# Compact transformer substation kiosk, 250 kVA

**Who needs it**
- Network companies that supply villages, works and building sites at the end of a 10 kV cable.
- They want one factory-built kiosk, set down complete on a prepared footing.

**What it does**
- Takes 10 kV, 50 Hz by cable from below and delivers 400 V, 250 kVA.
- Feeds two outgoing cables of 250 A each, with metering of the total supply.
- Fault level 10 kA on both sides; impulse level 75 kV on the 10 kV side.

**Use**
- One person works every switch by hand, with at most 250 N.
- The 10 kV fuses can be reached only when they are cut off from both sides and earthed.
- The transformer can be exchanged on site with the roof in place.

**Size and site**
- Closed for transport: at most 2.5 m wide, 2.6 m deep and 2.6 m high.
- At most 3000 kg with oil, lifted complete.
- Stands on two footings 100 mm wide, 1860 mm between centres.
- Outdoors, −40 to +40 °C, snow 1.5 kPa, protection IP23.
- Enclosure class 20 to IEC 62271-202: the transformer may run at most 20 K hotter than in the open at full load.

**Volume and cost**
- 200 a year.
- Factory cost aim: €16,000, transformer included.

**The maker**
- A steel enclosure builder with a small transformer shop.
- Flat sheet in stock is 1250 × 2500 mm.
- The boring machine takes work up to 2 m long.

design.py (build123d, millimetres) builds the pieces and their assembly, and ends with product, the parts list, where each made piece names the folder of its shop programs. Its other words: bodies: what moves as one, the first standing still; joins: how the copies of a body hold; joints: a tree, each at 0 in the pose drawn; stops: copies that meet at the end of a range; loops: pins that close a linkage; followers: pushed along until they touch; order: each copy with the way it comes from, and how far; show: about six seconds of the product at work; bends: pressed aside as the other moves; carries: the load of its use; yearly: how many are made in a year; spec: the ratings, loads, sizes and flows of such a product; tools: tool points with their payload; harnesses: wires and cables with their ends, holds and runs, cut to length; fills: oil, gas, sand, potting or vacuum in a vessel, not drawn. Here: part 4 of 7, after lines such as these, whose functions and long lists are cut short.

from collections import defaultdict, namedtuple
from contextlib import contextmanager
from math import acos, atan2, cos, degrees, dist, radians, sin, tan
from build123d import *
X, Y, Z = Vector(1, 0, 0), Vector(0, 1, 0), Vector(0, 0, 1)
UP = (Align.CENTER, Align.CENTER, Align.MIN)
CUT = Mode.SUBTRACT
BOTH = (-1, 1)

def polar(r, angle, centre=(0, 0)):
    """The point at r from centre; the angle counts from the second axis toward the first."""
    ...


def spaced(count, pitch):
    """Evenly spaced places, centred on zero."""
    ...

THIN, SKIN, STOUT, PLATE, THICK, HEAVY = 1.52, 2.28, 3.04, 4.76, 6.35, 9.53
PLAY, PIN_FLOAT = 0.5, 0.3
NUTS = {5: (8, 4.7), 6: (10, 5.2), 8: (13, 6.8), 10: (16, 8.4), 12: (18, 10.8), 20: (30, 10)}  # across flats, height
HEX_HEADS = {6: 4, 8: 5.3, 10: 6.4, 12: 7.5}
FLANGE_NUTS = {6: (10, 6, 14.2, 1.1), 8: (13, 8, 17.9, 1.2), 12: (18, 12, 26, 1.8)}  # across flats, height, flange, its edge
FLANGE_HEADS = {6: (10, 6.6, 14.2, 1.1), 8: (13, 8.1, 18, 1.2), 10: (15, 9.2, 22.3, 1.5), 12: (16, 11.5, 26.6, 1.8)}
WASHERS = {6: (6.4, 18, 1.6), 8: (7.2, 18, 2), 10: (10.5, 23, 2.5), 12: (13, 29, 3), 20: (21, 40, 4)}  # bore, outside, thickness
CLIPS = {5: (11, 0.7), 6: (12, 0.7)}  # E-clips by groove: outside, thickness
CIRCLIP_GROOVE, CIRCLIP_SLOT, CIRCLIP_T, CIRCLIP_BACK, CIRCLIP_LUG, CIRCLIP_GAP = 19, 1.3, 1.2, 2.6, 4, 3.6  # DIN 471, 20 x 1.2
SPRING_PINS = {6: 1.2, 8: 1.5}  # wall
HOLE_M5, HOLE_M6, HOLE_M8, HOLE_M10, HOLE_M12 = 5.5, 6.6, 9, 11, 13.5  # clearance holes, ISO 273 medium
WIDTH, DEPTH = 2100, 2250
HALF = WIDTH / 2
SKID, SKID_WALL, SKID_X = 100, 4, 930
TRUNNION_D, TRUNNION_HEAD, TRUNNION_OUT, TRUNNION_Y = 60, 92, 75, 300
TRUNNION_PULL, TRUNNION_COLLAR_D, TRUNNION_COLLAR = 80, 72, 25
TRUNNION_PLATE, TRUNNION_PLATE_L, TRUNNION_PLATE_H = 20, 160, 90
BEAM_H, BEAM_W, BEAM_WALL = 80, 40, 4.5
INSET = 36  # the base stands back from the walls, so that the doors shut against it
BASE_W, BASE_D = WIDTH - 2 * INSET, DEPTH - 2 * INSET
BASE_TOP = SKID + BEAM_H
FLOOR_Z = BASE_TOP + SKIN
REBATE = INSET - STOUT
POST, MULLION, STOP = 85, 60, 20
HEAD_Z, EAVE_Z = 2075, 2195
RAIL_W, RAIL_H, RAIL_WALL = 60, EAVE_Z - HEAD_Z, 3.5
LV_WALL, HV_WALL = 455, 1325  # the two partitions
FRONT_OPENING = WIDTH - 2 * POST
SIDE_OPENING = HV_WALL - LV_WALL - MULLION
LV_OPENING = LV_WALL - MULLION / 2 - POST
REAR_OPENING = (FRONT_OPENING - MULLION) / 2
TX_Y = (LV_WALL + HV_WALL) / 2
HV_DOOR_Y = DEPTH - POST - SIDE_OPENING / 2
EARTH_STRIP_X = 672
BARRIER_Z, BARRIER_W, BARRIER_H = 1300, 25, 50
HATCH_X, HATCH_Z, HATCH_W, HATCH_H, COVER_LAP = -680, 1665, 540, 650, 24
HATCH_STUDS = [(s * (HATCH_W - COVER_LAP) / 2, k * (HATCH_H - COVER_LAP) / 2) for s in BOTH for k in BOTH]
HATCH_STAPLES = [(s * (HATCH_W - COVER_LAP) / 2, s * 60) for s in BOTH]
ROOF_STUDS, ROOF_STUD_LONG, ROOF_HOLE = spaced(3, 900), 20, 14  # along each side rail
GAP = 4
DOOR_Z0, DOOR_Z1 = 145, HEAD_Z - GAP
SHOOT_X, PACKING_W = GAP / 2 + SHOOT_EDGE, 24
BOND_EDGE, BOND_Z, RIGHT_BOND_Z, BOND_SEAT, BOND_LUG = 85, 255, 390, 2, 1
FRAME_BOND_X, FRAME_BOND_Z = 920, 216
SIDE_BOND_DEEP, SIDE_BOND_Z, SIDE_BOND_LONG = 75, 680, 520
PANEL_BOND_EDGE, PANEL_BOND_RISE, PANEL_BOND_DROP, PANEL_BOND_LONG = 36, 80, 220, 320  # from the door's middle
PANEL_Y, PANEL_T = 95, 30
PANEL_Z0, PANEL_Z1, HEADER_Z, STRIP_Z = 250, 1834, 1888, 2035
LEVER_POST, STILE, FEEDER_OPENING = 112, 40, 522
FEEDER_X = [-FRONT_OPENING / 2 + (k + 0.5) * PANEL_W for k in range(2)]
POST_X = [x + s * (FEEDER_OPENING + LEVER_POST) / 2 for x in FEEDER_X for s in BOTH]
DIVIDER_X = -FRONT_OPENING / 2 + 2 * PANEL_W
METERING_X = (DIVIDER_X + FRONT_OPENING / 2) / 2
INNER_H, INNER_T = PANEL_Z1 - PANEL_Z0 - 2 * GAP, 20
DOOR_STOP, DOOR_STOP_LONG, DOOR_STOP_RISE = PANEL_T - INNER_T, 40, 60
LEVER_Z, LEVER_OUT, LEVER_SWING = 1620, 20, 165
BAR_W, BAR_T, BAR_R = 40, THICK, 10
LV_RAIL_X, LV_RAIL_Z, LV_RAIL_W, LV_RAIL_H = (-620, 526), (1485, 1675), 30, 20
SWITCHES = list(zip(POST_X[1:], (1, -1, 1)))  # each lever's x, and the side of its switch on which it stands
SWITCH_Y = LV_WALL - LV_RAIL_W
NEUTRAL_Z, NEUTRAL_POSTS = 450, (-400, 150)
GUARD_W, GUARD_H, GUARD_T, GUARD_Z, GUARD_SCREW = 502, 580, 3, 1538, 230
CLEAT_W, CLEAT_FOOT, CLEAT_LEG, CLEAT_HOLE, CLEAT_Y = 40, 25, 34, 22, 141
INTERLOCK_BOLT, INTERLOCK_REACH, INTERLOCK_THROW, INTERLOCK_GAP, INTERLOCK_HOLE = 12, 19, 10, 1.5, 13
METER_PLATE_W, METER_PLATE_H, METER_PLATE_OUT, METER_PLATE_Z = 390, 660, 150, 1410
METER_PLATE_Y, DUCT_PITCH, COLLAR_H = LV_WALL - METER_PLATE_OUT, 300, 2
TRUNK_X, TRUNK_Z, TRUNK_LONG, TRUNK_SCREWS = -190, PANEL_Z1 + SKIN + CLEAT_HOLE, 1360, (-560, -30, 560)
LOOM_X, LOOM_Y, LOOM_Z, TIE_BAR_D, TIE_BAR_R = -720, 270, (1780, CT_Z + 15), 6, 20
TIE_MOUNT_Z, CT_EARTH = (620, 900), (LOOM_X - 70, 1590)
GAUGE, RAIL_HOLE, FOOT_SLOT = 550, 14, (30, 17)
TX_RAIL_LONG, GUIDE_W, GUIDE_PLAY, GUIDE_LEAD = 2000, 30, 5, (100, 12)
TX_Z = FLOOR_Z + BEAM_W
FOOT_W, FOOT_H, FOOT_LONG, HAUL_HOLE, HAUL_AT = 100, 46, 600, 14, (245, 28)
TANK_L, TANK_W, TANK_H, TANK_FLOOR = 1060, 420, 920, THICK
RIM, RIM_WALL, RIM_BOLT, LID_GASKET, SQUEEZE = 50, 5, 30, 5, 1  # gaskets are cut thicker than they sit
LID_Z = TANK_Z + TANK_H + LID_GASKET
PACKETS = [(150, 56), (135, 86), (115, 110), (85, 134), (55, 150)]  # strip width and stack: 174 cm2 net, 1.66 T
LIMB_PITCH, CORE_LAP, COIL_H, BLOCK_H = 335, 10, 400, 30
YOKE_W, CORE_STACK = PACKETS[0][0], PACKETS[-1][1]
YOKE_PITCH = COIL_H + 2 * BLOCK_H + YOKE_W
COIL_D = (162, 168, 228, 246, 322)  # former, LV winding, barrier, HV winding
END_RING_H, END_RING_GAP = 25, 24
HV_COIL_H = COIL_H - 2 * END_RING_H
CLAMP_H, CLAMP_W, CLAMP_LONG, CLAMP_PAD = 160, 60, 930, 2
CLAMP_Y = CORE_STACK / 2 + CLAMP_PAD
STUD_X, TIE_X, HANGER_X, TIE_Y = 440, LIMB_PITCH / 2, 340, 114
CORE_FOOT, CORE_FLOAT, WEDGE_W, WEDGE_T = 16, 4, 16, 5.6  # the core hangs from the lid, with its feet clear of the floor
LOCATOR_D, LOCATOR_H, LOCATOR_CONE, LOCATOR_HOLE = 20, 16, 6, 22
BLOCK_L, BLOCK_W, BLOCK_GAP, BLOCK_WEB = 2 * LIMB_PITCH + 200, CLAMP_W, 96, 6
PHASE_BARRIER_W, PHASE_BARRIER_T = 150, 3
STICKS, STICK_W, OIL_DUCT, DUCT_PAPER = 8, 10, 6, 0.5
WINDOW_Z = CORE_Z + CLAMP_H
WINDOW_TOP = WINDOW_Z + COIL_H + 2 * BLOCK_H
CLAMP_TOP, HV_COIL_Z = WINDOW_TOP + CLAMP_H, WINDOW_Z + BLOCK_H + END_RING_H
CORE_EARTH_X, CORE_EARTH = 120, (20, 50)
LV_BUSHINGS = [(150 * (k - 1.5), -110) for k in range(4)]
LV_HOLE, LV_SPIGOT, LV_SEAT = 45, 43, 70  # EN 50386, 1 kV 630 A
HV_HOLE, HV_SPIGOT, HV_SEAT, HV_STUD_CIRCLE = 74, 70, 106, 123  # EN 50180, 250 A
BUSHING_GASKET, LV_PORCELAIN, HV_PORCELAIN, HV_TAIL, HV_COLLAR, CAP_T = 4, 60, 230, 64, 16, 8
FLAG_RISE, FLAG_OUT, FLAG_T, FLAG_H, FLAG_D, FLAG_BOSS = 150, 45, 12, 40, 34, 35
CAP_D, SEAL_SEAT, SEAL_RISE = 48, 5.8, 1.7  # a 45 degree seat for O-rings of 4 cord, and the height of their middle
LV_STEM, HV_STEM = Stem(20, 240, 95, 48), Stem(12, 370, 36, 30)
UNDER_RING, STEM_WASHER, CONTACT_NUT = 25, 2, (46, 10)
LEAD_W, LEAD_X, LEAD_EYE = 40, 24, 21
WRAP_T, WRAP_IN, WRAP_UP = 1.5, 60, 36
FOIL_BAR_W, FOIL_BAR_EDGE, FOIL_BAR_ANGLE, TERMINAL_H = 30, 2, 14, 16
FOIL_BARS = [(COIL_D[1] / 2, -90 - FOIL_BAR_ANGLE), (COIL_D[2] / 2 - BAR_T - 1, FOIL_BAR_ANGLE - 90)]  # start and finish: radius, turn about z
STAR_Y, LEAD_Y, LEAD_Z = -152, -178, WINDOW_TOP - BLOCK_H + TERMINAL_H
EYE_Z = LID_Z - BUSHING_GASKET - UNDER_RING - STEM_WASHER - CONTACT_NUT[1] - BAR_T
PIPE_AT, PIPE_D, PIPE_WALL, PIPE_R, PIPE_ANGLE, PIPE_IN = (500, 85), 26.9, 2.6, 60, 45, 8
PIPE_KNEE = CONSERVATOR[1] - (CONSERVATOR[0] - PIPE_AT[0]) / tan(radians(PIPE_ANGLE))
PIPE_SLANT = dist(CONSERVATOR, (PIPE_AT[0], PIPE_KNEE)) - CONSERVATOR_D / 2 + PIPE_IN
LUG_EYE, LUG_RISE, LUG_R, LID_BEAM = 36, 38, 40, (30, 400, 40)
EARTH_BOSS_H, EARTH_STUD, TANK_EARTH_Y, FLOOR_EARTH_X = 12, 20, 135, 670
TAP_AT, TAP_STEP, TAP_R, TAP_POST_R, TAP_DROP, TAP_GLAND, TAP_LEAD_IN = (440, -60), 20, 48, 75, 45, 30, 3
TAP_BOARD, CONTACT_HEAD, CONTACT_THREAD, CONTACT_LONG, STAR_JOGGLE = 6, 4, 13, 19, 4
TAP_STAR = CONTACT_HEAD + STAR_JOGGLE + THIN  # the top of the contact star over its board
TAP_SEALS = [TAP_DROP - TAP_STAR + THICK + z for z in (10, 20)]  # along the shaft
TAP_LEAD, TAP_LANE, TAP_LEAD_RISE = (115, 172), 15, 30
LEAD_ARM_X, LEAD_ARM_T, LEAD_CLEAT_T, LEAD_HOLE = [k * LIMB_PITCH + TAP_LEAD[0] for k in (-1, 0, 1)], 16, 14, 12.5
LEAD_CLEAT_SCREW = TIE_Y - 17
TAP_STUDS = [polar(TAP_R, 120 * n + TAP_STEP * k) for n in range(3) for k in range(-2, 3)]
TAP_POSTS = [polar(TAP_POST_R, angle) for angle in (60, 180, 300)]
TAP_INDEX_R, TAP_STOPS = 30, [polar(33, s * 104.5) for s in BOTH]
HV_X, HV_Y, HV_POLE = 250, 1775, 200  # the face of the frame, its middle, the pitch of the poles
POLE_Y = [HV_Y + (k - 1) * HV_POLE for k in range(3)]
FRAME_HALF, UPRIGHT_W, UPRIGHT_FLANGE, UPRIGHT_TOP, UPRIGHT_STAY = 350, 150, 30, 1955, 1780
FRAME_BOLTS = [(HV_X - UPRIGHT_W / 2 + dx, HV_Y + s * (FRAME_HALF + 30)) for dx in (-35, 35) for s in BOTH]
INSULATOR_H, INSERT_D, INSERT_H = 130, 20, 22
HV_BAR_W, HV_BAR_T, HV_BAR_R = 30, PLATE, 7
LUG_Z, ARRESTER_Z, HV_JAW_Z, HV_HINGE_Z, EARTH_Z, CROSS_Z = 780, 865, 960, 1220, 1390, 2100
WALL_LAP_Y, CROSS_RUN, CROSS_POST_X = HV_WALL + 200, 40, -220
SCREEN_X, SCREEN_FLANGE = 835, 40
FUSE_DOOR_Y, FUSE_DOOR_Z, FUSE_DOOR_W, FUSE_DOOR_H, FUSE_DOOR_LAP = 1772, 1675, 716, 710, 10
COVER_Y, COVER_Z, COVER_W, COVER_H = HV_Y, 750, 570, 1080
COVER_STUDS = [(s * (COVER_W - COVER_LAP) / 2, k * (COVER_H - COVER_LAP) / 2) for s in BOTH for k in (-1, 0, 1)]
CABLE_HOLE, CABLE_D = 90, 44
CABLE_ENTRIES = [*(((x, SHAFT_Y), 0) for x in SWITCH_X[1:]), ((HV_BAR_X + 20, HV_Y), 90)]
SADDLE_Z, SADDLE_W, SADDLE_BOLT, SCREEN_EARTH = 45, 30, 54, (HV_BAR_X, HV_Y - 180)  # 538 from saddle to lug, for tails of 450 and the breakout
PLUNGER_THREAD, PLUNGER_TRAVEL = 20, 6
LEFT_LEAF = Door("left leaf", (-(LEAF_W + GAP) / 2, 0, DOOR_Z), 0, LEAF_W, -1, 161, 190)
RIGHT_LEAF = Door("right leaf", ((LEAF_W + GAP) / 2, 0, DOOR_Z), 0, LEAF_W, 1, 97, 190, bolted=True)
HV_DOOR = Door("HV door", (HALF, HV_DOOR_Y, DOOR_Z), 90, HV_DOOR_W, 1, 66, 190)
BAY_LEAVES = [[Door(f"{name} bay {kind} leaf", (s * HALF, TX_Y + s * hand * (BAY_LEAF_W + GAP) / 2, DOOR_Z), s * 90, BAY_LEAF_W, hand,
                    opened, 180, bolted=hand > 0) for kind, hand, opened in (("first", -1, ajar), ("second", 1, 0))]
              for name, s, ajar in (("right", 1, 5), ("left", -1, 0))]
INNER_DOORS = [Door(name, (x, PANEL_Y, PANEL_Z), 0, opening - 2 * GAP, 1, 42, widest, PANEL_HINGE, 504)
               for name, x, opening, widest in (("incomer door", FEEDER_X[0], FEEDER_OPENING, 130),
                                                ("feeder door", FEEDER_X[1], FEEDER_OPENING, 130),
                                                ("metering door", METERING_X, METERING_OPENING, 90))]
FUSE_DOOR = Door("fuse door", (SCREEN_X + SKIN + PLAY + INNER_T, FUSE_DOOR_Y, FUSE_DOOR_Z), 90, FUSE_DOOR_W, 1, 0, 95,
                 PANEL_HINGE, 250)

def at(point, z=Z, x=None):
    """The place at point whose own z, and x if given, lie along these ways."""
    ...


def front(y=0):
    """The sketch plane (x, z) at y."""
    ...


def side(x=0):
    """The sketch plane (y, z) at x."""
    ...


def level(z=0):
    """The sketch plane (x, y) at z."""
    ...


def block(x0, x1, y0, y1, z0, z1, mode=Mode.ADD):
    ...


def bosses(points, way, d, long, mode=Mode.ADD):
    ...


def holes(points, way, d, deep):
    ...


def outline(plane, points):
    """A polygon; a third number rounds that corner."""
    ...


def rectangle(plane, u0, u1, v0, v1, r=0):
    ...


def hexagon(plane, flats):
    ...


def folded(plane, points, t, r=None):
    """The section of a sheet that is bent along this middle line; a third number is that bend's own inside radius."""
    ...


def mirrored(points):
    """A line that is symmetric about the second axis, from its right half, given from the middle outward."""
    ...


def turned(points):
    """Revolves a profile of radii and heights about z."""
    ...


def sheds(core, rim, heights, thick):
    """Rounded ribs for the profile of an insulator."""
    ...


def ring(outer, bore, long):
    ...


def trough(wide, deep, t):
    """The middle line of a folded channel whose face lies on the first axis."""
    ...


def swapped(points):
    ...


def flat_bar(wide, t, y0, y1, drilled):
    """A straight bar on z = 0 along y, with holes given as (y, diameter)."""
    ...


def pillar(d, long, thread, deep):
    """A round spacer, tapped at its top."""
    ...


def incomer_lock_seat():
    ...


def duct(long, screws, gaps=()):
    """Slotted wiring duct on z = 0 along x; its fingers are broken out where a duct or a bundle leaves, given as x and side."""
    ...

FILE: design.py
def make_conservator_pipe():
    """It rises from the lid and enters the drum above its lowest part, where water and sludge stay behind."""
    with BuildPart() as part:
        with BuildLine(Plane.XZ):
            FilletPolyline((0, 0), (0, PIPE_KNEE), polar(PIPE_SLANT, PIPE_ANGLE, (0, PIPE_KNEE)), radius=PIPE_R)
        with BuildSketch():
            Circle(PIPE_D / 2)
            Circle(PIPE_D / 2 - PIPE_WALL, mode=CUT)
        sweep()
    return part.part


def plug_base():
    """The M27 x 2 thread and the hexagon of a tank fitting, which seats on z = 0."""
    bosses([(0, 0, 0)], -Z, 27, 16)
    extrude(hexagon(level(), 36), 12)  # its sealing ring lies in a groove under the hexagon


def make_oil_gauge():
    with BuildPart() as part:
        plug_base()
        turned([(0, -280), (10, -280, 4), (10, -245, 4), (2, -245), (2, 0), (14, 0), (14, 70, 8), (0, 70)])
    return part.part


def make_breather():
    """It closes the filler, and dries the air that the conservator draws in."""
    with BuildPart() as part:
        plug_base()
        turned([(0, 12), (12, 12), (12, 24), (32, 24, 3), (32, 110), (36, 110), (36, 124, 6), (0, 124)])
    return part.part


def make_thermometer_pocket():
    with BuildPart() as part:
        plug_base()
        bosses([(0, 0, 0)], -Z, 16, 110)
        holes([(0, 0, 12)], -Z, 12, 118)
    return part.part


def make_relief_valve():
    with BuildPart() as part:
        plug_base()
        turned([(0, 12), (14, 12), (14, 35), (17, 35), (17, 55, 4), (0, 55)])
    return part.part


def make_drain_valve():
    with BuildPart() as part:
        plug_base()
        bosses([(0, 0, 12)], Z, 26, 25)
        extrude(hexagon(level(37), 30), 16)
    return part.part


def core_stack(corners):
    """Five packets of mitred strip, stacked along y; corners gives a strip's outline from its half width and the shift of its mitres.
    Limbs and yokes overlap from packet to packet; the finer steps inside a packet are left out"""
    with BuildPart() as part:
        inner = 0
        for k, (wide, stack) in enumerate(PACKETS):
            for s in BOTH:
                extrude(outline(front(s * inner / 2), corners(wide / 2, CORE_LAP * (k % 2))), (stack - inner) / 2, dir=Y * s)
            inner = stack
    return part.part


def make_yoke():
    """The lower yoke; its notch takes the point of the middle limb."""
    p = LIMB_PITCH
    return core_stack(lambda u, lap: [(0, -lap), *mirrored([(p - lap + u, -u), (p - lap - u, u), (u + lap, u)])])


def make_core_earth_strip():
    """It lies in the window of one pad, so that the core is earthed to a clamp at a single point."""
    with BuildPart() as part:
        Box(*CORE_EARTH, CLAMP_PAD, align=UP)
    return part.part


def make_outer_limb():
    h = YOKE_PITCH / 2
    return core_stack(lambda u, lap: [(u, -h - lap - u), (u, h + lap + u), (-u, h + lap - u), (-u, u - h - lap)])


def make_middle_limb():
    h = YOKE_PITCH / 2
    return core_stack(lambda u, lap: [(0, -h - lap), (u, u - h - lap), (u, h + lap - u), (0, h + lap), (-u, h + lap - u), (-u, u - h - lap)])


def make_core_clamp():
    """A folded channel whose web lies on y = 0, and whose flange at -z faces the coils; the lower pair is turned over."""
    y, u = TIE_Y - CLAMP_Y, CLAMP_H / 2
    with BuildPart() as part:
        extrude(folded(side(), swapped(trough(CLAMP_H, CLAMP_W, PLATE)), PLATE), CLAMP_LONG / 2, both=True)
        holes([(s * STUD_X, 0, 0) for s in BOTH], Y, HOLE_M12, PLATE)
        holes([(s * TIE_X, y, -u) for s in BOTH], Z, HOLE_M12, CLAMP_H)
        holes([(s * HANGER_X, y, u - PLATE) for s in BOTH], Z, HOLE_M12, PLATE)
        holes([*((x, y, -u) for x in LEAD_ARM_X), *((s * TIE_X, LEAD_CLEAT_SCREW - CLAMP_Y, u - PLATE) for s in BOTH)], Z, 8, PLATE)
    return part.part


def make_clamp_pad():
    with BuildPart() as part:
        Box(2 * LIMB_PITCH + 80, 100, CLAMP_PAD, align=UP)
        with Locations((CORE_EARTH_X, 0, 0)):
            Box(*CORE_EARTH, CLAMP_PAD, align=UP, mode=CUT)
    return part.part


def make_core_foot():
    with BuildPart() as part:
        Box(50, 2 * TIE_Y + 60, CORE_FOOT, align=UP)
        holes([(0, s * TIE_Y, 0) for s in BOTH], Z, 12, CORE_FOOT)
        holes([(0, 0, 0)], Z, LOCATOR_HOLE, CORE_FOOT)
    return part.part


def make_locating_pin():
    """It stands on the tank floor, finds the hole in a core foot, and keeps core and coils from swinging in transport."""
    r = LOCATOR_D / 2
    with BuildPart() as part:
        turned([(0, 0), (r, 0), (r, LOCATOR_H - LOCATOR_CONE), (r - LOCATOR_CONE / 2, LOCATOR_H), (0, LOCATOR_H)])
    return part.part


def make_sole_pad():
    """The lower yoke stands on it."""
    with BuildPart() as part:
        Box(50, PACKETS[0][1], CLAMP_H - YOKE_W, align=UP)
    return part.part


def make_core_hanger():
    return pillar(22, LID_Z - LID_BEAM[2] - CLAMP_TOP, 12, 22)


def make_coil_block():
    """A press beam between a clamp (z = 0) and the ends of the three coils. Oil and leads pass its gaps, whose webs keep the leads from the steel."""
    with BuildPart() as part:
        Box(BLOCK_L, BLOCK_W, BLOCK_H, align=UP)
        for x in spaced(3, LIMB_PITCH):
            block(x - BLOCK_GAP / 2, x + BLOCK_GAP / 2, -BLOCK_W, BLOCK_W, BLOCK_WEB, BLOCK_H, CUT)
        holes([(s * TIE_X, TIE_Y - CLAMP_Y - BLOCK_W / 2, 0) for s in BOTH], Z, HOLE_M12, BLOCK_H)
    return part.part


def make_phase_barrier():
    """It stands in a core window, from yoke to yoke, between two HV windings."""
    with BuildPart() as part:
        Box(PHASE_BARRIER_W, WINDOW_TOP - WINDOW_Z, PHASE_BARRIER_T)
    return part.part


def make_coil_wedge():
    """Four of them centre a coil on its limb."""
    with BuildPart() as part:
        block(0, WEDGE_T, -WEDGE_W / 2, WEDGE_W / 2, 0, COIL_H)
    return part.part


def make_coil_former():
    return ring(COIL_D[1], COIL_D[0], COIL_H)


def make_lv_winding():
    """Foil between edge strips, one turn to a layer, from the start bar in its bore to the finish bar in its outside."""
    with BuildPart() as part:
        add(ring(COIL_D[2], COIL_D[1], COIL_H))
        for s, (r, turn) in zip(BOTH, FOIL_BARS):
            with Locations(Rot(0, 0, turn) * Pos(r + (1 + s) * BAR_T / 2, 0, 0)):
                Box(2 * BAR_T, FOIL_BAR_W, COIL_H, align=UP, mode=CUT)
    return part.part


def make_coil_barrier():
    """The HV winding is wound on it; oil rises between it and the LV winding."""
    return ring(COIL_D[3], COIL_D[2] + 2 * OIL_DUCT + 0.2, COIL_H)


def make_duct_strip():
    """Pressboard sticks on a paper backing, wound in between the two windings."""
    r = COIL_D[2] / 2
    with BuildPart() as part:
        add(ring(2 * (r + DUCT_PAPER), 2 * r, COIL_H))
        with PolarLocations(r + (OIL_DUCT + DUCT_PAPER / 2) / 2, STICKS):
            Box(OIL_DUCT - DUCT_PAPER / 2, STICK_W, COIL_H, align=UP)
    return part.part


def make_lead_arm():
    """It reaches out of an upper clamp, and holds the rising tap leads halfway to the tank wall."""
    return flat_bar(30, LEAD_ARM_T, CLAMP_Y + 2 * PLATE, TAP_LEAD[1] + 18, [(TIE_Y, HOLE_M8), (TAP_LEAD[1], LEAD_HOLE)])


def make_lead_cleat():
    """It bridges the upper clamps, and carries the tap leads clear of the yoke."""
    half = [(35, TAP_LEAD_RISE + 14, 6), (60, LEAD_CLEAT_T, 8), (LEAD_CLEAT_SCREW + 18, LEAD_CLEAT_T), (LEAD_CLEAT_SCREW + 18, 0)]
    with BuildPart() as part:
        extrude(outline(level(), mirrored(half)), 15, both=True)
        holes([(s * TAP_LANE, TAP_LEAD_RISE, -15) for s in BOTH], Z, LEAD_HOLE, 30)
        holes([(s * LEAD_CLEAT_SCREW, 0, 0) for s in BOTH], Y, HOLE_M8, LEAD_CLEAT_T)
    return part.part


def make_hv_winding():
    """Nine layers of 105 turns of enamelled wire. The innermost begins at the line lead, and the outermost ends in five taps toward the star point."""
    return ring(COIL_D[4], COIL_D[3], HV_COIL_H)


def make_end_ring():
    """It covers an end of an HV winding as far as the barrier stands out, and passes the clamping force on. The line lead leaves by its gap."""
    with BuildPart() as part:
        add(ring(COIL_D[4], COIL_D[3] + PIN_FLOAT, END_RING_H))
        block(-END_RING_GAP / 2, END_RING_GAP / 2, 0, COIL_D[4], 0, END_RING_H, CUT)
    return part.part


def make_lead_wrap():
    """Crepe paper round an LV lead where it crosses the end of the HV winding; the lead rises at y = 0."""
    line = [(WRAP_IN, BAR_T / 2), (0, BAR_T / 2), (0, WRAP_UP)]
    with BuildPart() as part:
        extrude(folded(side(), line, BAR_T + 2 * WRAP_T, BAR_R - WRAP_T), LEAD_W / 2 + WRAP_T, both=True)
        extrude(folded(side(), line, BAR_T, BAR_R), LEAD_W / 2, both=True, mode=CUT)
    return part.part


def make_winding_terminal():
    """A round-edged bar that is welded across the whole width of each end of the foil; its head stands out of the coil."""
    with BuildPart() as part:
        extrude(rectangle(level(), 0, BAR_T, -FOIL_BAR_W / 2, FOIL_BAR_W / 2, FOIL_BAR_EDGE), COIL_H + TERMINAL_H)
    return part.part


def coil_lead(foil_bar, y, stem, strips):
    """Strips that leave the foil bars under the upper clamp, rise at y, and end in a tinned eye on a bushing's stem."""
    t, (x, stem_y), top = BAR_T / 2, stem, EYE_Z - LEAD_Z
    with BuildPart() as part:
        for line in strips:
            extrude(folded(front(), line, LEAD_W, BAR_R), TANK_W / 2, dir=-Y)
        section = folded(side(), [(3 - round(foil_bar[0]), t), (y, t), (y, top + t), (stem_y + 24, top + t)], BAR_T, BAR_R)
        extrude(section, TANK_L / 2, both=True, mode=Mode.INTERSECT)
        holes([(x, stem_y, top)], Z, LEAD_EYE, BAR_T)
    return part.part


def phase_lead(k):
    start, stem, top = (k - 1) * LIMB_PITCH + LEAD_X, LV_BUSHINGS[k + 1], EYE_Z - LEAD_Z
    return coil_lead(FOIL_BARS[1], LEAD_Y, stem, [[(start, 0), (start, 60), (stem[0], top - 55), (stem[0], top + BAR_T)]])


def make_coil_lead_a():
    return phase_lead(0)


def make_coil_lead_b():
    return phase_lead(1)


def make_coil_lead_c():
    return phase_lead(2)


def make_star_bar():
    """It joins the three inner ends of the LV windings to the neutral bushing."""
    feet, stem, band = [k * LIMB_PITCH - LEAD_X for k in (-1, 0, 1)], LV_BUSHINGS[0], 70
    return coil_lead(FOIL_BARS[0], STAR_Y, stem, [[(feet[0], 0), (feet[0], band), (feet[2], band), (feet[2], 0)], [(feet[1], 0), (feet[1], band)],
                                                  [(stem[0], band), (stem[0], EYE_Z - LEAD_Z + BAR_T)]])

def make_lv_porcelain():
    """EN 50386, 1 kV 630 A: its spigot passes the lid's 45 hole."""
    with BuildPart() as part:
        turned([(11, -22), (LV_SPIGOT / 2, -22), (LV_SPIGOT / 2, 0), (LV_SEAT / 2, 0), (LV_SEAT / 2, 14, 4), (26, 20, 3),
                *sheds(26, LV_SEAT / 2, (36,), 10), (26, LV_PORCELAIN, 2), (11, LV_PORCELAIN)])
    return part.part


def make_lv_under_ring():
    with BuildPart() as part:
        turned([(22.5, 0), (LV_SEAT / 2, 0), (LV_SEAT / 2, UNDER_RING, 5), (11, UNDER_RING), (11, 14), (22.5, 14)])
    return part.part


def make_lv_gasket():
    return ring(LV_SEAT, LV_SPIGOT, BUSHING_GASKET + SQUEEZE)


def make_stem_washer():
    """It cushions the under ring against the contact nut."""
    return ring(56, LV_STEM.d + PLAY, STEM_WASHER)


def make_contact_nut():
    """It clamps the bushing from below, and its broad face takes the current of the coil lead into the stem."""
    with BuildPart() as part:
        extrude(hexagon(level(), CONTACT_NUT[0]), CONTACT_NUT[1])
        holes([(0, 0, 0)], Z, LV_STEM.d, CONTACT_NUT[1])
    return part.part


def stem_cap(d):
    """Its cone squeezes an O-ring by 15% into the corner of porcelain and stem."""
    bore = (d + PLAY) / 2
    with BuildPart() as part:
        turned([(bore, SEAL_SEAT - PLAY / 2), (d / 2 + SEAL_SEAT, 0), (CAP_D / 2, 0), (CAP_D / 2, CAP_T, 4), (bore, CAP_T)])
    return part.part


def bushing_stem(stem):
    """It hangs from z = 0, is threaded at both ends, and is plain where its O-ring lies."""
    with BuildPart() as part:
        bosses([(0, 0, 0)], -Z, stem.d, stem.long)
        chamfer(part.edges().filter_by(GeomType.CIRCLE), stem.d / 10)
    return part.part


def make_lv_stem():
    return bushing_stem(LV_STEM)


def make_lv_cap():
    return stem_cap(LV_STEM.d)


def flag_forging(stock=2):
    """A hot pressing that parts on x = 0, with stock on the end of its boss."""
    top, foot = FLAG_H / 2, -FLAG_BOSS - stock
    with BuildPart() as part:
        bosses([(0, 0, foot)], Z, FLAG_D, top - foot)
        extrude(rectangle(side(), -FLAG_D, FLAG_D, foot, top), FLAG_D, both=True, taper=3, mode=Mode.INTERSECT)
        extrude(rectangle(side(), -FLAG_OUT - top, 0, 2 - top, top - 2, 6), FLAG_T / 2, both=True, taper=3)
    return part.part


def make_lv_flag():
    """It screws onto the stem (z) and offers an upright pad; its origin is level with the pad's hole."""
    with BuildPart() as part:
        add(flag_forging())
        split(bisect_by=level(-FLAG_BOSS))
        holes([(0, 0, -FLAG_BOSS)], Z, LV_STEM.d, FLAG_BOSS + FLAG_H / 2)
        holes([(-FLAG_T / 2, -FLAG_OUT, 0)], X, HOLE_M12, FLAG_T)
    return part.part


def make_hv_porcelain():
    """EN 50180, 12 kV 250 A: its tail passes the lid's 74 hole, and four claws hold its collar."""
    with BuildPart() as part:
        r = HV_SPIGOT / 2
        turned([(7, -HV_TAIL), (28, -HV_TAIL, 3), (r, -20), (r, 0), (HV_SEAT / 2, 0), (HV_SEAT / 2, HV_COLLAR), (r, HV_COLLAR, 4),
                *sheds(r, 66, (95, 140, 185), 16), (r, HV_PORCELAIN, 8), (7, HV_PORCELAIN)])
    return part.part


def make_hv_gasket():
    return ring(HV_SEAT, HV_SPIGOT, BUSHING_GASKET + SQUEEZE)


def make_hv_cap():
    return stem_cap(HV_STEM.d)


def make_hv_stem():
    return bushing_stem(HV_STEM)


def make_bushing_claw():
    """Its heel stands on the lid, and its toe (-x) presses on the porcelain's collar."""
    seat = BUSHING_GASKET + HV_COLLAR
    with BuildPart() as part:
        extrude(outline(front(), [(7, 0), (14, 0), (14, seat + 10), (-17, seat + 10), (-17, seat), (7, seat)]), 11, both=True)
        holes([(0, 0, 0)], Z, HOLE_M10, seat + 10)
    return part.part


def make_tap_gland():
    """The tap switch's bearing, with a lead-in for the shaft's O-rings; the handle's sprung pin enters one of its five holes."""
    with BuildPart() as part:
        turned([(9, 0), (40, 0), (40, TAP_GLAND), (8, TAP_GLAND), (8, TAP_LEAD_IN)])
        holes([(*polar(TAP_INDEX_R, k * TAP_STEP), TAP_GLAND) for k in range(-2, 3)], -Z, 6.5, 8)
        holes([(*p, TAP_GLAND) for p in TAP_STOPS], -Z, 6, 10)
    return part.part


def make_tap_shaft():
    """Along z from the contact star; its collar bears under the lid."""
    under = TAP_DROP - TAP_STAR
    top = under + THICK + TAP_GLAND + PLAY + PLUNGER_THREAD
    with BuildPart() as part:
        grooves = [p for z in TAP_SEALS for p in ((7.97, z - 1.5), (6, z - 1.5), (6, z + 1.5), (7.97, z + 1.5))]
        turned([(0, 0), (12, 0), (12, under), (7.97, under), *grooves, (7.97, top), (0, top)])
        block(-5, 5, -5, 5, 0.2 - THIN, 0)
        holes([(0, 0, -THIN)], Z, 6, 22)
        holes([(-10, 0, top - PLUNGER_THREAD / 2)], X, 6, 20)
    return part.part


def make_tap_handle():
    with BuildPart() as part:
        extrude(rectangle(level(), -16, 16, -50, 44, 10), PLUNGER_THREAD)
        holes([(0, 0, 0)], Z, 16, PLUNGER_THREAD)
        holes([(0, TAP_INDEX_R, 0)], Z, 12, PLUNGER_THREAD)
        holes([(-16, 0, PLUNGER_THREAD / 2)], X, 6, 32)
    return part.part


def make_tap_star():
    """Three joggled spring arms that join one tap of each HV winding into the star point."""
    t = THIN / 2
    line = [(0, t), (24, t), (36, t - STAR_JOGGLE), (TAP_R + 5, t - STAR_JOGGLE)]
    with BuildPart() as part:
        Cylinder(16, THIN, align=UP)
        for angle in (0, 120, 240):
            extrude(folded(side().rotated((0, 0, angle)), line, THIN, 2 * THIN), 5, both=True)
        Box(10.1, 10.1, THIN, align=UP, mode=CUT)
    return part.part


def make_tap_board():
    with BuildPart() as part:
        add(ring(2 * TAP_POST_R + 20, 30, TAP_BOARD))
        holes([(*p, 0) for p in TAP_STUDS + TAP_POSTS], Z, HOLE_M6, TAP_BOARD)
    return part.part


def make_tap_contact():
    """The star's arm rides up its bevelled head; the tap lead is soldered into its tail."""
    with BuildPart() as part:
        turned([(0, CONTACT_HEAD), (3, CONTACT_HEAD), (5.5, CONTACT_HEAD - 1), (5.5, 0), (3, 0), (3, -CONTACT_THREAD),
                (2.3, -CONTACT_THREAD - 0.7), (2.3, -CONTACT_LONG), (0, -CONTACT_LONG)])
        holes([(0, 0, -CONTACT_LONG)], Z, 2.8, 5)
    return part.part


def make_tap_pillar():
    return pillar(20, TAP_DROP, 6, 14)


# ======================================================================== Standard parts

def make_bolt(d, long):
    with BuildPart() as part:
        extrude(hexagon(level(), NUTS[d][0]), HEX_HEADS[d])
        bosses([(0, 0, 0)], -Z, d, long)
    return part.part


def make_cap_screw(d, long):
    head, key = {5: (8.5, 4), 6: (10, 5), 8: (13, 6)}[d]
    with BuildPart() as part:
        turned([(0, -long), (d / 2, -long), (d / 2, 0), (head / 2, 0), (head / 2, d), (0, d)])
        extrude(hexagon(level(d), key), -d / 2, mode=CUT)
    return part.part


def make_button_screw(d, long):
    with BuildPart() as part:
        turned([(0, -long), (d / 2, -long), (d / 2, 0), (d * 0.875, 0), (d * 0.875, d * 0.12), (d * 0.5, d * 0.55, d / 4), (0, d * 0.55)])
        extrude(hexagon(level(d * 0.55), d * 0.625), -d / 3, mode=CUT)
    return part.part


def make_washer_screw(d, long):
    """Its captive conical washer, drawn pressed flat, keeps a joint on an aluminium bar tight."""
    with BuildPart() as part:
        add(make_washer(d))
        with Locations((0, 0, WASHERS[d][2])):
            add(make_button_screw(d, long))
    return part.part


def make_washer_bolt(d, long):
    """Its captive washer spreads the load of the head; a conical one is drawn pressed flat."""
    with BuildPart() as part:
        add(make_washer(d))
        with Locations((0, 0, WASHERS[d][2])):
            add(make_bolt(d, long))
    return part.part


def make_nut(d):
    with BuildPart() as part:
        extrude(hexagon(level(), NUTS[d][0]), NUTS[d][1])
        holes([(0, 0, 0)], Z, d, NUTS[d][1])
    return part.part


def flanged_hexagon(flats, high, flange, edge):
    extrude(hexagon(level(), flats), high)
    turned([(0, 0), (flange / 2, 0), (flange / 2, edge), (flats * 0.45, 2 * edge), (0, 2 * edge)])


def make_flange_bolt(d, long):
    """DIN 6921."""
    with BuildPart() as part:
        flanged_hexagon(*FLANGE_HEADS[d])
        bosses([(0, 0, 0)], -Z, d, long)
    return part.part


def make_flange_nut(d):
    """DIN 6923; its teeth lock it, and bite through paint."""
    with BuildPart() as part:
        flanged_hexagon(*FLANGE_NUTS[d])
        holes([(0, 0, 0)], Z, d, FLANGE_NUTS[d][1])
    return part.part


def make_washer_nut(d):
    """Its captive conical washer, drawn pressed flat, keeps a joint of aluminium bars tight."""
    with BuildPart() as part:
        add(make_washer(d))
        with Locations((0, 0, WASHERS[d][2])):
            add(make_nut(d))
    return part.part


def make_washer(d):
    bore, outer, t = WASHERS[d]
    return ring(outer, bore, t)


def make_o_ring(bore, cord):
    with BuildPart() as part:
        Torus((bore + cord) / 2, cord / 2)
    return part.part


def make_weld_stud(d, long):
    with BuildPart() as part:
        Cylinder(d / 2, long, align=UP)
    return part.part


def make_rod(d, long):
    with BuildPart() as part:
        bosses([(0, 0, 0)], -Z, d, long)
    return part.part


def make_spring_pin(d, long):
    """ISO 8752, drawn as it sits; free, it is half a millimetre larger than its hole."""
    wall = SPRING_PINS[d]
    with BuildPart() as part:
        r = d / 2
        turned([(r - wall, 0), (r - wall / 2, 0), (r, wall), (r, long - wall), (r - wall / 2, long), (r - wall, long)])
        block(-wall / 3, wall / 3, -d, 0, 0, long, CUT)
    return part.part


def make_clip(groove):
    outer, t = CLIPS[groove]
    with BuildPart() as part:
        add(ring(outer, groove, t))
        block(0, outer, -groove * 0.42, groove * 0.42, 0, t, CUT)
    return part.part


def make_circlip():
    r, lug = CIRCLIP_GROOVE / 2, (CIRCLIP_GAP + CIRCLIP_LUG) / 2
    with BuildPart() as part:
        with BuildSketch():
            with Locations((0, 0.2 * CIRCLIP_BACK)):
                Circle(r + 0.8 * CIRCLIP_BACK)
            with Locations(*[(s * lug, -r) for s in BOTH]):
                Rectangle(CIRCLIP_LUG, 2 * CIRCLIP_LUG)
            Circle(r + CIRCLIP_LUG, mode=Mode.INTERSECT)
            Circle(r, mode=CUT)
            Rectangle(CIRCLIP_GAP, 2 * r, align=(Align.CENTER, Align.MAX), mode=CUT)
            with Locations(*[(s * lug, -r - 1.4) for s in BOTH]):
                Circle(1, mode=CUT)
        extrude(amount=CIRCLIP_T)
    return part.part


# ======================================================================== Fitting: where each copy stands, and in which order

PLACES, BODIES = defaultdict(list), defaultdict(list, housing=[])
ORDER, JOINS, JOINTS, LOOPS, STOPS, HARNESSES = [], [], [], [], [], []
BENCHES, FRAME_STUDS, SEALS, PRESSED_SEALS = [ORDER], {}, {}, []
EARTH_FREED = {"disconnector lock": INTERLOCK_THROW, "earthing plunger": PLUNGER_TRAVEL}


def copy_of(piece, place, body=None):
    PLACES[piece].append(place)
    name = f"{piece}-{len(PLACES[piece])}"
    if body:
        BODIES[body].append(name)
    return name


def xyz(vector):
    return [round(v, 4) + 0.0 for v in Vector(vector)]


def heading(place, way):
    """A way in a copy's own frame, as the product sees it."""
    return (place * Pos(way)).position - place.position


def join(copies, others, by="weld"):
    JOINS.extend([a, b, by] for a in copies for b in others)


def fit(piece, *places, way=Z, travel=40, then=(), body=None, to=(), by="weld", **more):
    """Puts copies on, one step for each direction. way leads outward in the piece's frame; then goes on in the product's."""
    names, steps = [], {}
    for place in places:
        names.append(copy_of(piece, place, body))
        out = heading(place, way)
        move = {"path": [xyz(p) for p in (out * travel, *then)]} if then else {"from": xyz(out), "travel": travel}
        steps.setdefault(str(move), {"put": [], **move, **more})["put"].append(names[-1])
    BENCHES[-1].extend(steps.values())
    join(names, to, by)
    return names


def fit_unit(fixed, moving, place, way, on, body, travel=40):
    """The two parts of a bought unit go on together."""
    names = [copy_of(fixed, place, on), copy_of(moving, place, body)]
    BENCHES[-1].append({"put": names, "from": heading(place, way), "travel": travel})
    return names


@contextmanager
def aside(name, *path, **more):
    """What is fitted inside this block is built on a bench, and then brought in as one along the path."""
    BENCHES.append([])
    yield
    ORDER.append({"group": name, "steps": BENCHES.pop()})
    BENCHES[-1].append({"put": ["@" + name], "path": [xyz(p) for p in path], **more})


def joint(name, kind, on, point, axis, span=None, **more):
    """A joint that moves the body of the same name."""
    JOINTS.append({"name": name, "type": kind, "on": on, "moves": name, "at": xyz(point), "axis": xyz(axis),
                   **({"range": list(span)} if span else {}), **more})


def loop(first, second, point, axis):
    LOOPS.append({"between": [first, second], "at": xyz(point), "axis": xyz(axis)})


def bolt_up(d, long, heads, way, grip, bolt="Bolt", nut="Nut", body=None, bolts_then=(), nuts_then=()):
    """Bolts whose heads bear at these points and face way, with nuts beyond the grip."""
    fit(f"{bolt} M{d}x{long}", *[at(p, way) for p in heads], travel=long + 2, then=bolts_then, body=body)
    fit(f"{nut} M{d}", *[at(Vector(p) - way * grip, -way) for p in heads], travel=long - grip + 2, then=nuts_then, body=body)


def weld_stud(place, sheet, body=None):
    return fit("Bond stud", place, travel=120, body=body, to=sheet)[0]


def clamp_lug(stud, body=None, then=()):
    """The nut goes on over a ring lug."""
    fit("Flange nut M6", place_of(stud) * Pos(0, 0, BOND_SEAT + BOND_LUG), travel=16, then=then, body=body)


def place_of(copy):
    piece, _, number = copy.rpartition("-")
    return PLACES[piece][int(number) - 1]


def newest(piece):
    return f"{piece}-{len(PLACES[piece])}"


def ring_lug(copy, seat, out, size=6):
    return {"on": copy, "by": f"ring M{size}", "at": xyz(seat.position), "out": xyz(out), "row": xyz(heading(seat, Z))}


def stud_lug(stud, out):
    return ring_lug(stud, place_of(stud) * Pos(0, 0, BOND_SEAT), out)


def terminals(copy, mouths, out, by="ferrule"):
    """Wire ends in a row of terminals, numbered from 1; mouths and the way out are in the piece's own frame."""
    place = place_of(copy)
    points = [(place * Pos(mouth)).position for mouth in mouths]
    return {"on": copy, "by": by, "at": xyz(sum(points, Vector()) / len(points)), "out": xyz(heading(place, out)),
            "pins": {str(n): xyz(p) for n, p in enumerate(points, 1)}}


def bond(name, frame, other, long, way, after, mm2=6):
    """A flexible earth wire between two ring lugs."""
    HARNESSES.append({"name": name, "after": after, "ends": {"frame": frame, "other": other}, "runs": [["frame", long, *map(xyz, way), "other"]],
                      "wires": [["PE", "frame.1", "other.1", f"{mm2} mm2 flex green-yellow"]]})


def earth_lead(name, studs, outs, long, way, after, mm2, then=()):
    """A stout lead from an earth boss on the floor to another; way counts from the first."""
    seats = [place_of(stud) * Pos(0, 0, EARTH_BOSS_H) for stud in studs]
    lugs = [ring_lug(stud, seat, out, 12) for stud, seat, out in zip(studs, seats, outs)]
    bond(name, *lugs, long, [seats[0].position + step for step in way], after, mm2)
    fit("Flange nut M12", *[seat * Pos(0, 0, BOND_LUG) for seat in seats], travel=22, then=then)


class Loom:
    """A harness of stiff wires that the fitter dresses by hand."""
    LUG_LONG = {"ferrule": 4, "weld": 2, "solder": 2, "ring M5": 11, "ring M6": 11, "ring M12": 11}

    def __init__(self, name, after):
        self.ends, self.holds, self.runs, self.wires = {}, {}, [], []
        HARNESSES.append({"name": name, "after": after, **vars(self)})

    def hold(self, name, point, along, **by):
        self.holds[name] = {"at": xyz(point), "along": xyz(along), **by}
        return name

    def cut_length(self, first, *way):
        """From one end or hold round the corners to the next, without the terminals."""
        stops = [(self.ends | self.holds)[name] for name in (first, way[-1])]
        points = [stops[0]["at"], *way[:-1], stops[1]["at"]]
        return round(sum(map(dist, points, points[1:])) - sum(self.LUG_LONG.get(stop.get("by"), 0) for stop in stops) - 4 * (len(way) - 1))

    def run(self, first, *way, duct=None, cover=None):
        """Ends and holds by name, with the corners between them."""
        via, corners = [first], []
        for step in way:
            if isinstance(step, str):
                via += [self.cut_length(via[-1], *corners, step), *corners, step]
                corners = []
            else:
                corners.append(xyz(step))
        words = {"via": via, "dressed": True, "in": duct, "cover": cover}
        self.runs.append({key: value for key, value in words.items() if value})

    def wire(self, net, kind, amps, *pins):
        self.wires += [[net, a, b, kind, amps] for a, b in zip(pins, pins[1:])]


def wall(yaw, along, deep=0.0, z=0.0):
    """A place in the wall that is turned by yaw, with its own y inward; along is the product's x or y."""
    origin = {0: (along, 0), 90: (HALF, along), 180: (along, DEPTH), -90: (-HALF, along)}[yaw]
    return Location((*origin, z), (0, 0, yaw)) * Pos(0, deep, 0)


def shut(door):
    return Location(door.middle, (0, 0, door.yaw))


def hinge_line(door):
    return Vector(door.hand * (door.width + GAP) / 2, -door.hinge.d / 2 - PLAY, 0)


def swung(door):
    return shut(door) * Pos(hinge_line(door)) * Rot(0, 0, door.hand * door.opened) * Pos(-hinge_line(door))


def weld_hinge_pins(door, jamb):
    fit(f"{door.hinge.name} pin", *[shut(door) * Pos(hinge_line(door) + Z * s * door.spread) for s in BOTH], way=-Y, to=[jamb])


def hinge_jamb(door):
    return shut(door) * Pos(door.hand * (door.width / 2 + GAP), 0, -door.middle[2])


def weld_frame_stud(door, jamb):
    """Each door's earth wire has a stud of its own on the frame, near the hinges."""
    foot, high = hinge_jamb(door), door.middle[2] + PANEL_BOND_RISE
    if door in INNER_DOORS:
        seat, sheet = foot * at((STILE / 2, SKIN, high), Y), jamb
    elif door is FUSE_DOOR:
        seat, sheet = foot * at((FUSE_DOOR_LAP, door.middle[0] - SCREEN_X, high), Y), "HV screen-1"
    elif door is HV_DOOR:
        seat, sheet = foot * at((FUSE_DOOR_LAP, HALF - SCREEN_X - SKIN, SIDE_BOND_Z - 80), -Y), "HV screen-1"
    elif door.yaw == 0:
        seat, sheet = at((door.hand * FRAME_BOND_X, PANEL_Y, FRAME_BOND_Z), -Y), "Kick strip-1"
    else:
        seat = foot * at((door.hand * (MULLION / 2 - THIN), SIDE_BOND_DEEP, SIDE_BOND_Z), X * -door.hand)
        sheet = f"{'LV' if seat.position.Y < TX_Y else 'HV'} partition {'left' if seat.position.X < 0 else 'right'}-1"
    FRAME_STUDS[door.name] = weld_stud(seat, [sheet])


def weld_housing():
    skids = fit("Skid", *[Pos(s * SKID_X, DEPTH / 2, SKID / 2) for s in BOTH])
    for s, skid in zip(BOTH, skids):
        for y in (TRUNNION_Y, DEPTH - TRUNNION_Y):
            place, body = at((s * (SKID_X - SKID / 2), y, SKID / 2), X * s), f"trunnion {len(PLACES['Trunnion']) + 1}"
            plates = fit("Trunnion plate", place * at((0, 0, 0), -Z), place * Pos(0, 0, SKID), to=[skid])
            trunnion = fit("Trunnion", place, way=-Z, travel=SKID + TRUNNION_OUT + TRUNNION_PLATE + 10, body=body)
            head = fit("Trunnion head", place * Pos(0, 0, SKID + TRUNNION_OUT), body=body, to=trunnion)
            joint(body, "slide", "housing", (s * SKID_X, y, SKID / 2), X * s, (TRUNNION_PLATE - TRUNNION_OUT, TRUNNION_PULL))
            STOPS.extend({"joint": body, "at": end, "between": pair} for end, pair in
                         ((TRUNNION_PLATE - TRUNNION_OUT, head + plates[1:]), (TRUNNION_PULL, trunnion + plates[:1])))
        fit("Skid cap", *[at((s * SKID_X, DEPTH / 2 + e * (BASE_D / 2 - STOUT), SKID / 2), Y * e) for e in BOTH], to=[skid])
    z = SKID + BEAM_H / 2
    sills = fit("Sill", *[wall(yaw, 0, INSET, z) for yaw in (0, 180)], travel=100, to=skids)
    beams = fit("Side beam", *[wall(yaw, DEPTH / 2, INSET, z) for yaw in (-90, 90)], travel=100, to=sills)
    fit("Cross beam", *[Pos(0, y - BEAM_W / 2, z) for y in (TX_Y - GAUGE / 2, TX_Y + GAUGE / 2, POLE_Y[0] + 90)], travel=100, to=skids)
    fit("Earth strip", wall(0, EARTH_STRIP_X, INSET, SKID), way=-Y, to=sills[:1])
    fit("Earth strip", wall(180, -EARTH_STRIP_X, INSET, SKID), way=-Y, to=sills[1:])
    lv_floor = fit("LV floor", Pos(0, INSET, BASE_TOP), to=beams + sills[:1])
    bay_floor = fit("Bay floor", Pos(0, TX_Y, BASE_TOP), to=beams)
    with aside("HV floor", Z * 40):
        hv_floor = fit("HV floor", Pos(0, HV_WALL, BASE_TOP), to=beams + sills[1:])
        fit("Nut M10", *[at((x, y, BASE_TOP), -Z) for x, y in FRAME_BOLTS], to=hv_floor)  # unplated weld nuts
    for name, e in zip(("front", "rear"), BOTH):
        y = TX_Y + e * GAUGE / 2
        with aside(f"{name} transformer rail", Z * 40):
            rail = fit("Transformer rail", at((0, y, TX_Z), Y), to=bay_floor)
            fit("Nut M12", *[at((s * GAUGE / 2, y, TX_Z - BEAM_WALL), -Z) for s in BOTH], to=rail)  # unplated weld nuts
            guide = at((0, TX_Y + e * (FOOT_LONG / 2 + GUIDE_PLAY), TX_Z + HEAVY / 2), Z * e) * Pos(0, 0, -HEAVY / 2)
            fit("Rail guide", guide, way=Z * e, to=rail)
    fit("Earth boss", Pos(*SCREEN_EARTH, FLOOR_Z), to=hv_floor)
    fit("Earth boss", Pos(FLOOR_EARTH_X, TX_Y + TANK_EARTH_Y, FLOOR_Z), to=bay_floor)
    for (entry, yaw), floor in zip(CABLE_ENTRIES, (lv_floor, lv_floor, hv_floor)):
        fit("Cable bracket", Location((*entry, FLOOR_Z), (0, 0, yaw)) * Pos(0, CABLE_D / 2, 0), to=floor)

    corners = [((-HALF, 0), 0), ((HALF, 0), 90), ((HALF, DEPTH), 180), ((-HALF, DEPTH), -90)]
    posts = [fit("Corner post", Location((*xy, SKID), (0, 0, yaw)), travel=100, to=[sills[k // 2]])[0] for k, (xy, yaw) in enumerate(corners)]
    left, right = (fit("Mullion", *[wall(yaw, y, 0, SKID) for y in (LV_WALL, HV_WALL)], way=-Y, to=[beam]) for yaw, beam in zip((-90, 90), beams))
    rear = fit("Mullion", wall(180, 0, 0, SKID), way=-Y, to=sills[1:])

    lv_left = fit("LV partition left", Pos(0, LV_WALL, FLOOR_Z), travel=2100, to=bay_floor + left[:1])
    lv_right = fit("LV partition right", Pos(0, LV_WALL, FLOOR_Z), travel=2100, to=bay_floor + right[:1] + lv_left)
    hv_left = fit("HV partition left", Pos(0, HV_WALL, FLOOR_Z), travel=2100, to=bay_floor + left[1:])
    hv_right = fit("HV partition right", Pos(0, HV_WALL, FLOOR_Z), travel=2100, to=bay_floor + right[1:] + hv_left)
    for yaw, sheets in ((-90, lv_left + hv_left), (90, lv_right + hv_right)):
        for s, sheet in zip(BOTH, sheets):
            fit("Barrier hook", wall(yaw, TX_Y + s * (SIDE_OPENING - STOP) / 2, INSET + THIN, BARRIER_Z), way=Y, to=[sheet])
    fit("Bond stud", *[at((HATCH_X + x, HV_WALL - THIN, HATCH_Z + z), -Y) for x, z in HATCH_STUDS], travel=120, to=hv_left)
    fit("Hatch staple", *[at((HATCH_X + x, HV_WALL - THIN, HATCH_Z + z), -Y) for x, z in HATCH_STAPLES], to=hv_left)
    lv_rails = fit("LV rail", *[Pos(0, SWITCH_Y, z) for z in LV_RAIL_Z], way=-Y, to=lv_left + lv_right)
    for x, sheet in zip(NEUTRAL_POSTS, lv_left + lv_right):
        fit("Neutral pillar", at((x, LV_WALL, NEUTRAL_Z), -Y), to=[sheet])
    fit("Meter plate", Pos(METERING_X, METER_PLATE_Y, METER_PLATE_Z), way=-Y, to=lv_right)
    fit("Divider", Pos(DIVIDER_X, LV_WALL, FLOOR_Z), way=-Y, to=lv_right + lv_floor)
    fit("Frame pillar", at((HV_X - UPRIGHT_W / 2, HV_WALL, UPRIGHT_STAY), Y), to=hv_right)

    kick = fit("Kick strip", Pos(0, PANEL_Y, (FLOOR_Z + PANEL_Z0) / 2), to=lv_floor)
    strips = fit("Plain post", Pos(POST_X[0], PANEL_Y, PANEL_Z0), to=kick)
    for x, hand in SWITCHES:
        strips += fit("Lever post", Pos(x, PANEL_Y, PANEL_Z0), to=kick)
        stay = Pos(x + hand * (LEVER_POST / 2 - SKIN - STOUT / 2), SWITCH_Y, LEVER_Z)
        fit("Post stay", stay, travel=400, to=strips[-1:] + lv_rails)
    for x in (-(FRONT_OPENING + STILE) / 2, DIVIDER_X + STILE / 2, (FRONT_OPENING - STILE) / 2, (FRONT_OPENING + STILE) / 2):
        strips += fit("Stile", Pos(x, PANEL_Y, PANEL_Z0), to=kick)
    for door, post in zip(INNER_DOORS, (strips[0], strips[2], strips[5])):
        fit("Door stop", shut(door) * Pos(-door.width / 2 - GAP, INNER_T, DOOR_STOP_RISE), way=X, to=[post])
    fit("Interlock plate", incomer_lock_seat(), way=-Y, to=strips[1:2])
    header = fit("Header", Pos(0, PANEL_Y, (PANEL_Z1 + HEADER_Z) / 2), to=strips + posts[:2])
    fit("Angle cleat", *[Pos(TRUNK_X + x, CLEAT_Y, TRUNK_Z - CLEAT_HOLE) for x in TRUNK_SCREWS], way=Y, to=header)
    for k, post in enumerate(strips[:4]):
        edge = FEEDER_X[k // 2] + BOTH[k % 2] * FEEDER_OPENING / 2
        fit("Angle cleat", *[Location((edge, CLEAT_Y, GUARD_Z + s * GUARD_SCREW), (0, -90 * BOTH[k % 2], 0)) for s in BOTH], to=[post])
    fit("Tie bar", Pos(LOOM_X, LV_WALL, 0), way=-Y, to=lv_left)

    screen = fit("HV screen", Pos(SCREEN_X, HV_WALL, FLOOR_Z), way=-X, to=hv_floor + hv_right)
    jamb = fit("Hinge jamb", Pos(SCREEN_X + SKIN, FUSE_DOOR_Y + FUSE_DOOR_W / 2 + GAP, FUSE_DOOR_Z), way=X, to=screen)
    fit("Packing plate", at((SCREEN_X, FUSE_DOOR_Y - FUSE_DOOR_W / 2 + FUSE_DOOR_LAP - PACKING_W / 2, FUSE_DOOR_Z), -X), to=screen)
    fit("Bond stud", *[at((SCREEN_X + SKIN, COVER_Y + y, COVER_Z + z), X) for y, z in COVER_STUDS], travel=20, to=screen)

    front_rail = fit("End rail", wall(0, 0, 0, HEAD_Z), to=posts[:2])
    rear_rail = fit("End rail", wall(180, 0, 0, HEAD_Z), to=posts[2:] + rear + screen)
    left_rail, right_rail = (fit("Side rail", wall(yaw, DEPTH / 2, 0, HEAD_Z), travel=140, to=front_rail + rear_rail + under)
                             for yaw, under in ((-90, left), (90, right)))
    fit("Front head stop", wall(0, 0, REBATE, HEAD_Z), way=-Y, to=front_rail)
    fit("HV head stop", wall(90, HV_DOOR_Y, REBATE, HEAD_Z), way=-Y, to=right_rail)
    for yaw, rail in ((90, right_rail), (-90, left_rail)):
        fit("Bay head stop", wall(yaw, TX_Y, REBATE, HEAD_Z), way=-Y, to=rail)
        fit("Roof stud", *[wall(yaw, DEPTH / 2 + y, RAIL_W / 2, EAVE_Z) for y in ROOF_STUDS], to=rail)
    z = (DOOR_Z0 + HEAD_Z) / 2
    fit("LV wall pan", wall(-90, POST + LV_OPENING / 2, 0, z), way=-Y, to=[posts[0], left[0]])
    fit("LV wall pan", wall(90, POST + LV_OPENING / 2, 0, z), way=-Y, to=[posts[1], right[0]])
    fit("HV wall pan", wall(-90, HV_DOOR_Y, 0, z), way=-Y, to=[posts[3], left[1]])
    for s, post in zip(BOTH, (posts[3], posts[2])):
        fit("Rear wall pan", wall(180, s * (MULLION + REAR_OPENING) / 2, 0, z), way=-Y, to=[post] + rear + screen * (s > 0))
    fit("Insulator bracket", Pos(CROSS_POST_X, POLE_Y[2] + CROSS_RUN + HV_BAR_T / 2 + INSULATOR_H, CROSS_Z), way=-Y, travel=80, to=rear_rail)

    jambs = [posts[0], posts[1], posts[2], *right, *left[::-1], strips[1], strips[3], strips[6], jamb[0]]
    for door, jamb in zip([LEFT_LEAF, RIGHT_LEAF, HV_DOOR, *BAY_LEAVES[0], *BAY_LEAVES[1], *INNER_DOORS, FUSE_DOOR], jambs):
        weld_hinge_pins(door, jamb)
        weld_frame_stud(door, jamb)
    FRAME_STUDS["metering"] = weld_stud(at((CT_EARTH[0], LV_WALL, CT_EARTH[1]), -Y), lv_left)


def fit_cable_entries():
    """The site's cables come up through the grommets; the screen of the 10 kV cable goes on the earth boss beside it."""
    for (entry, _), bracket, floor in zip(CABLE_ENTRIES, PLACES["Cable bracket"], ("LV floor-1", "LV floor-1", "HV floor-1")):
        fit("Cable grommet", Pos(*entry, BASE_TOP), to=[floor], by="snap")
        saddle = bracket * at((0, 0, SADDLE_Z), -Y)
        fit("Cable saddle", saddle)
        fit("Bolt M6x16", *[saddle * Pos(s * SADDLE_BOLT, 0, SKIN) for s in BOTH])
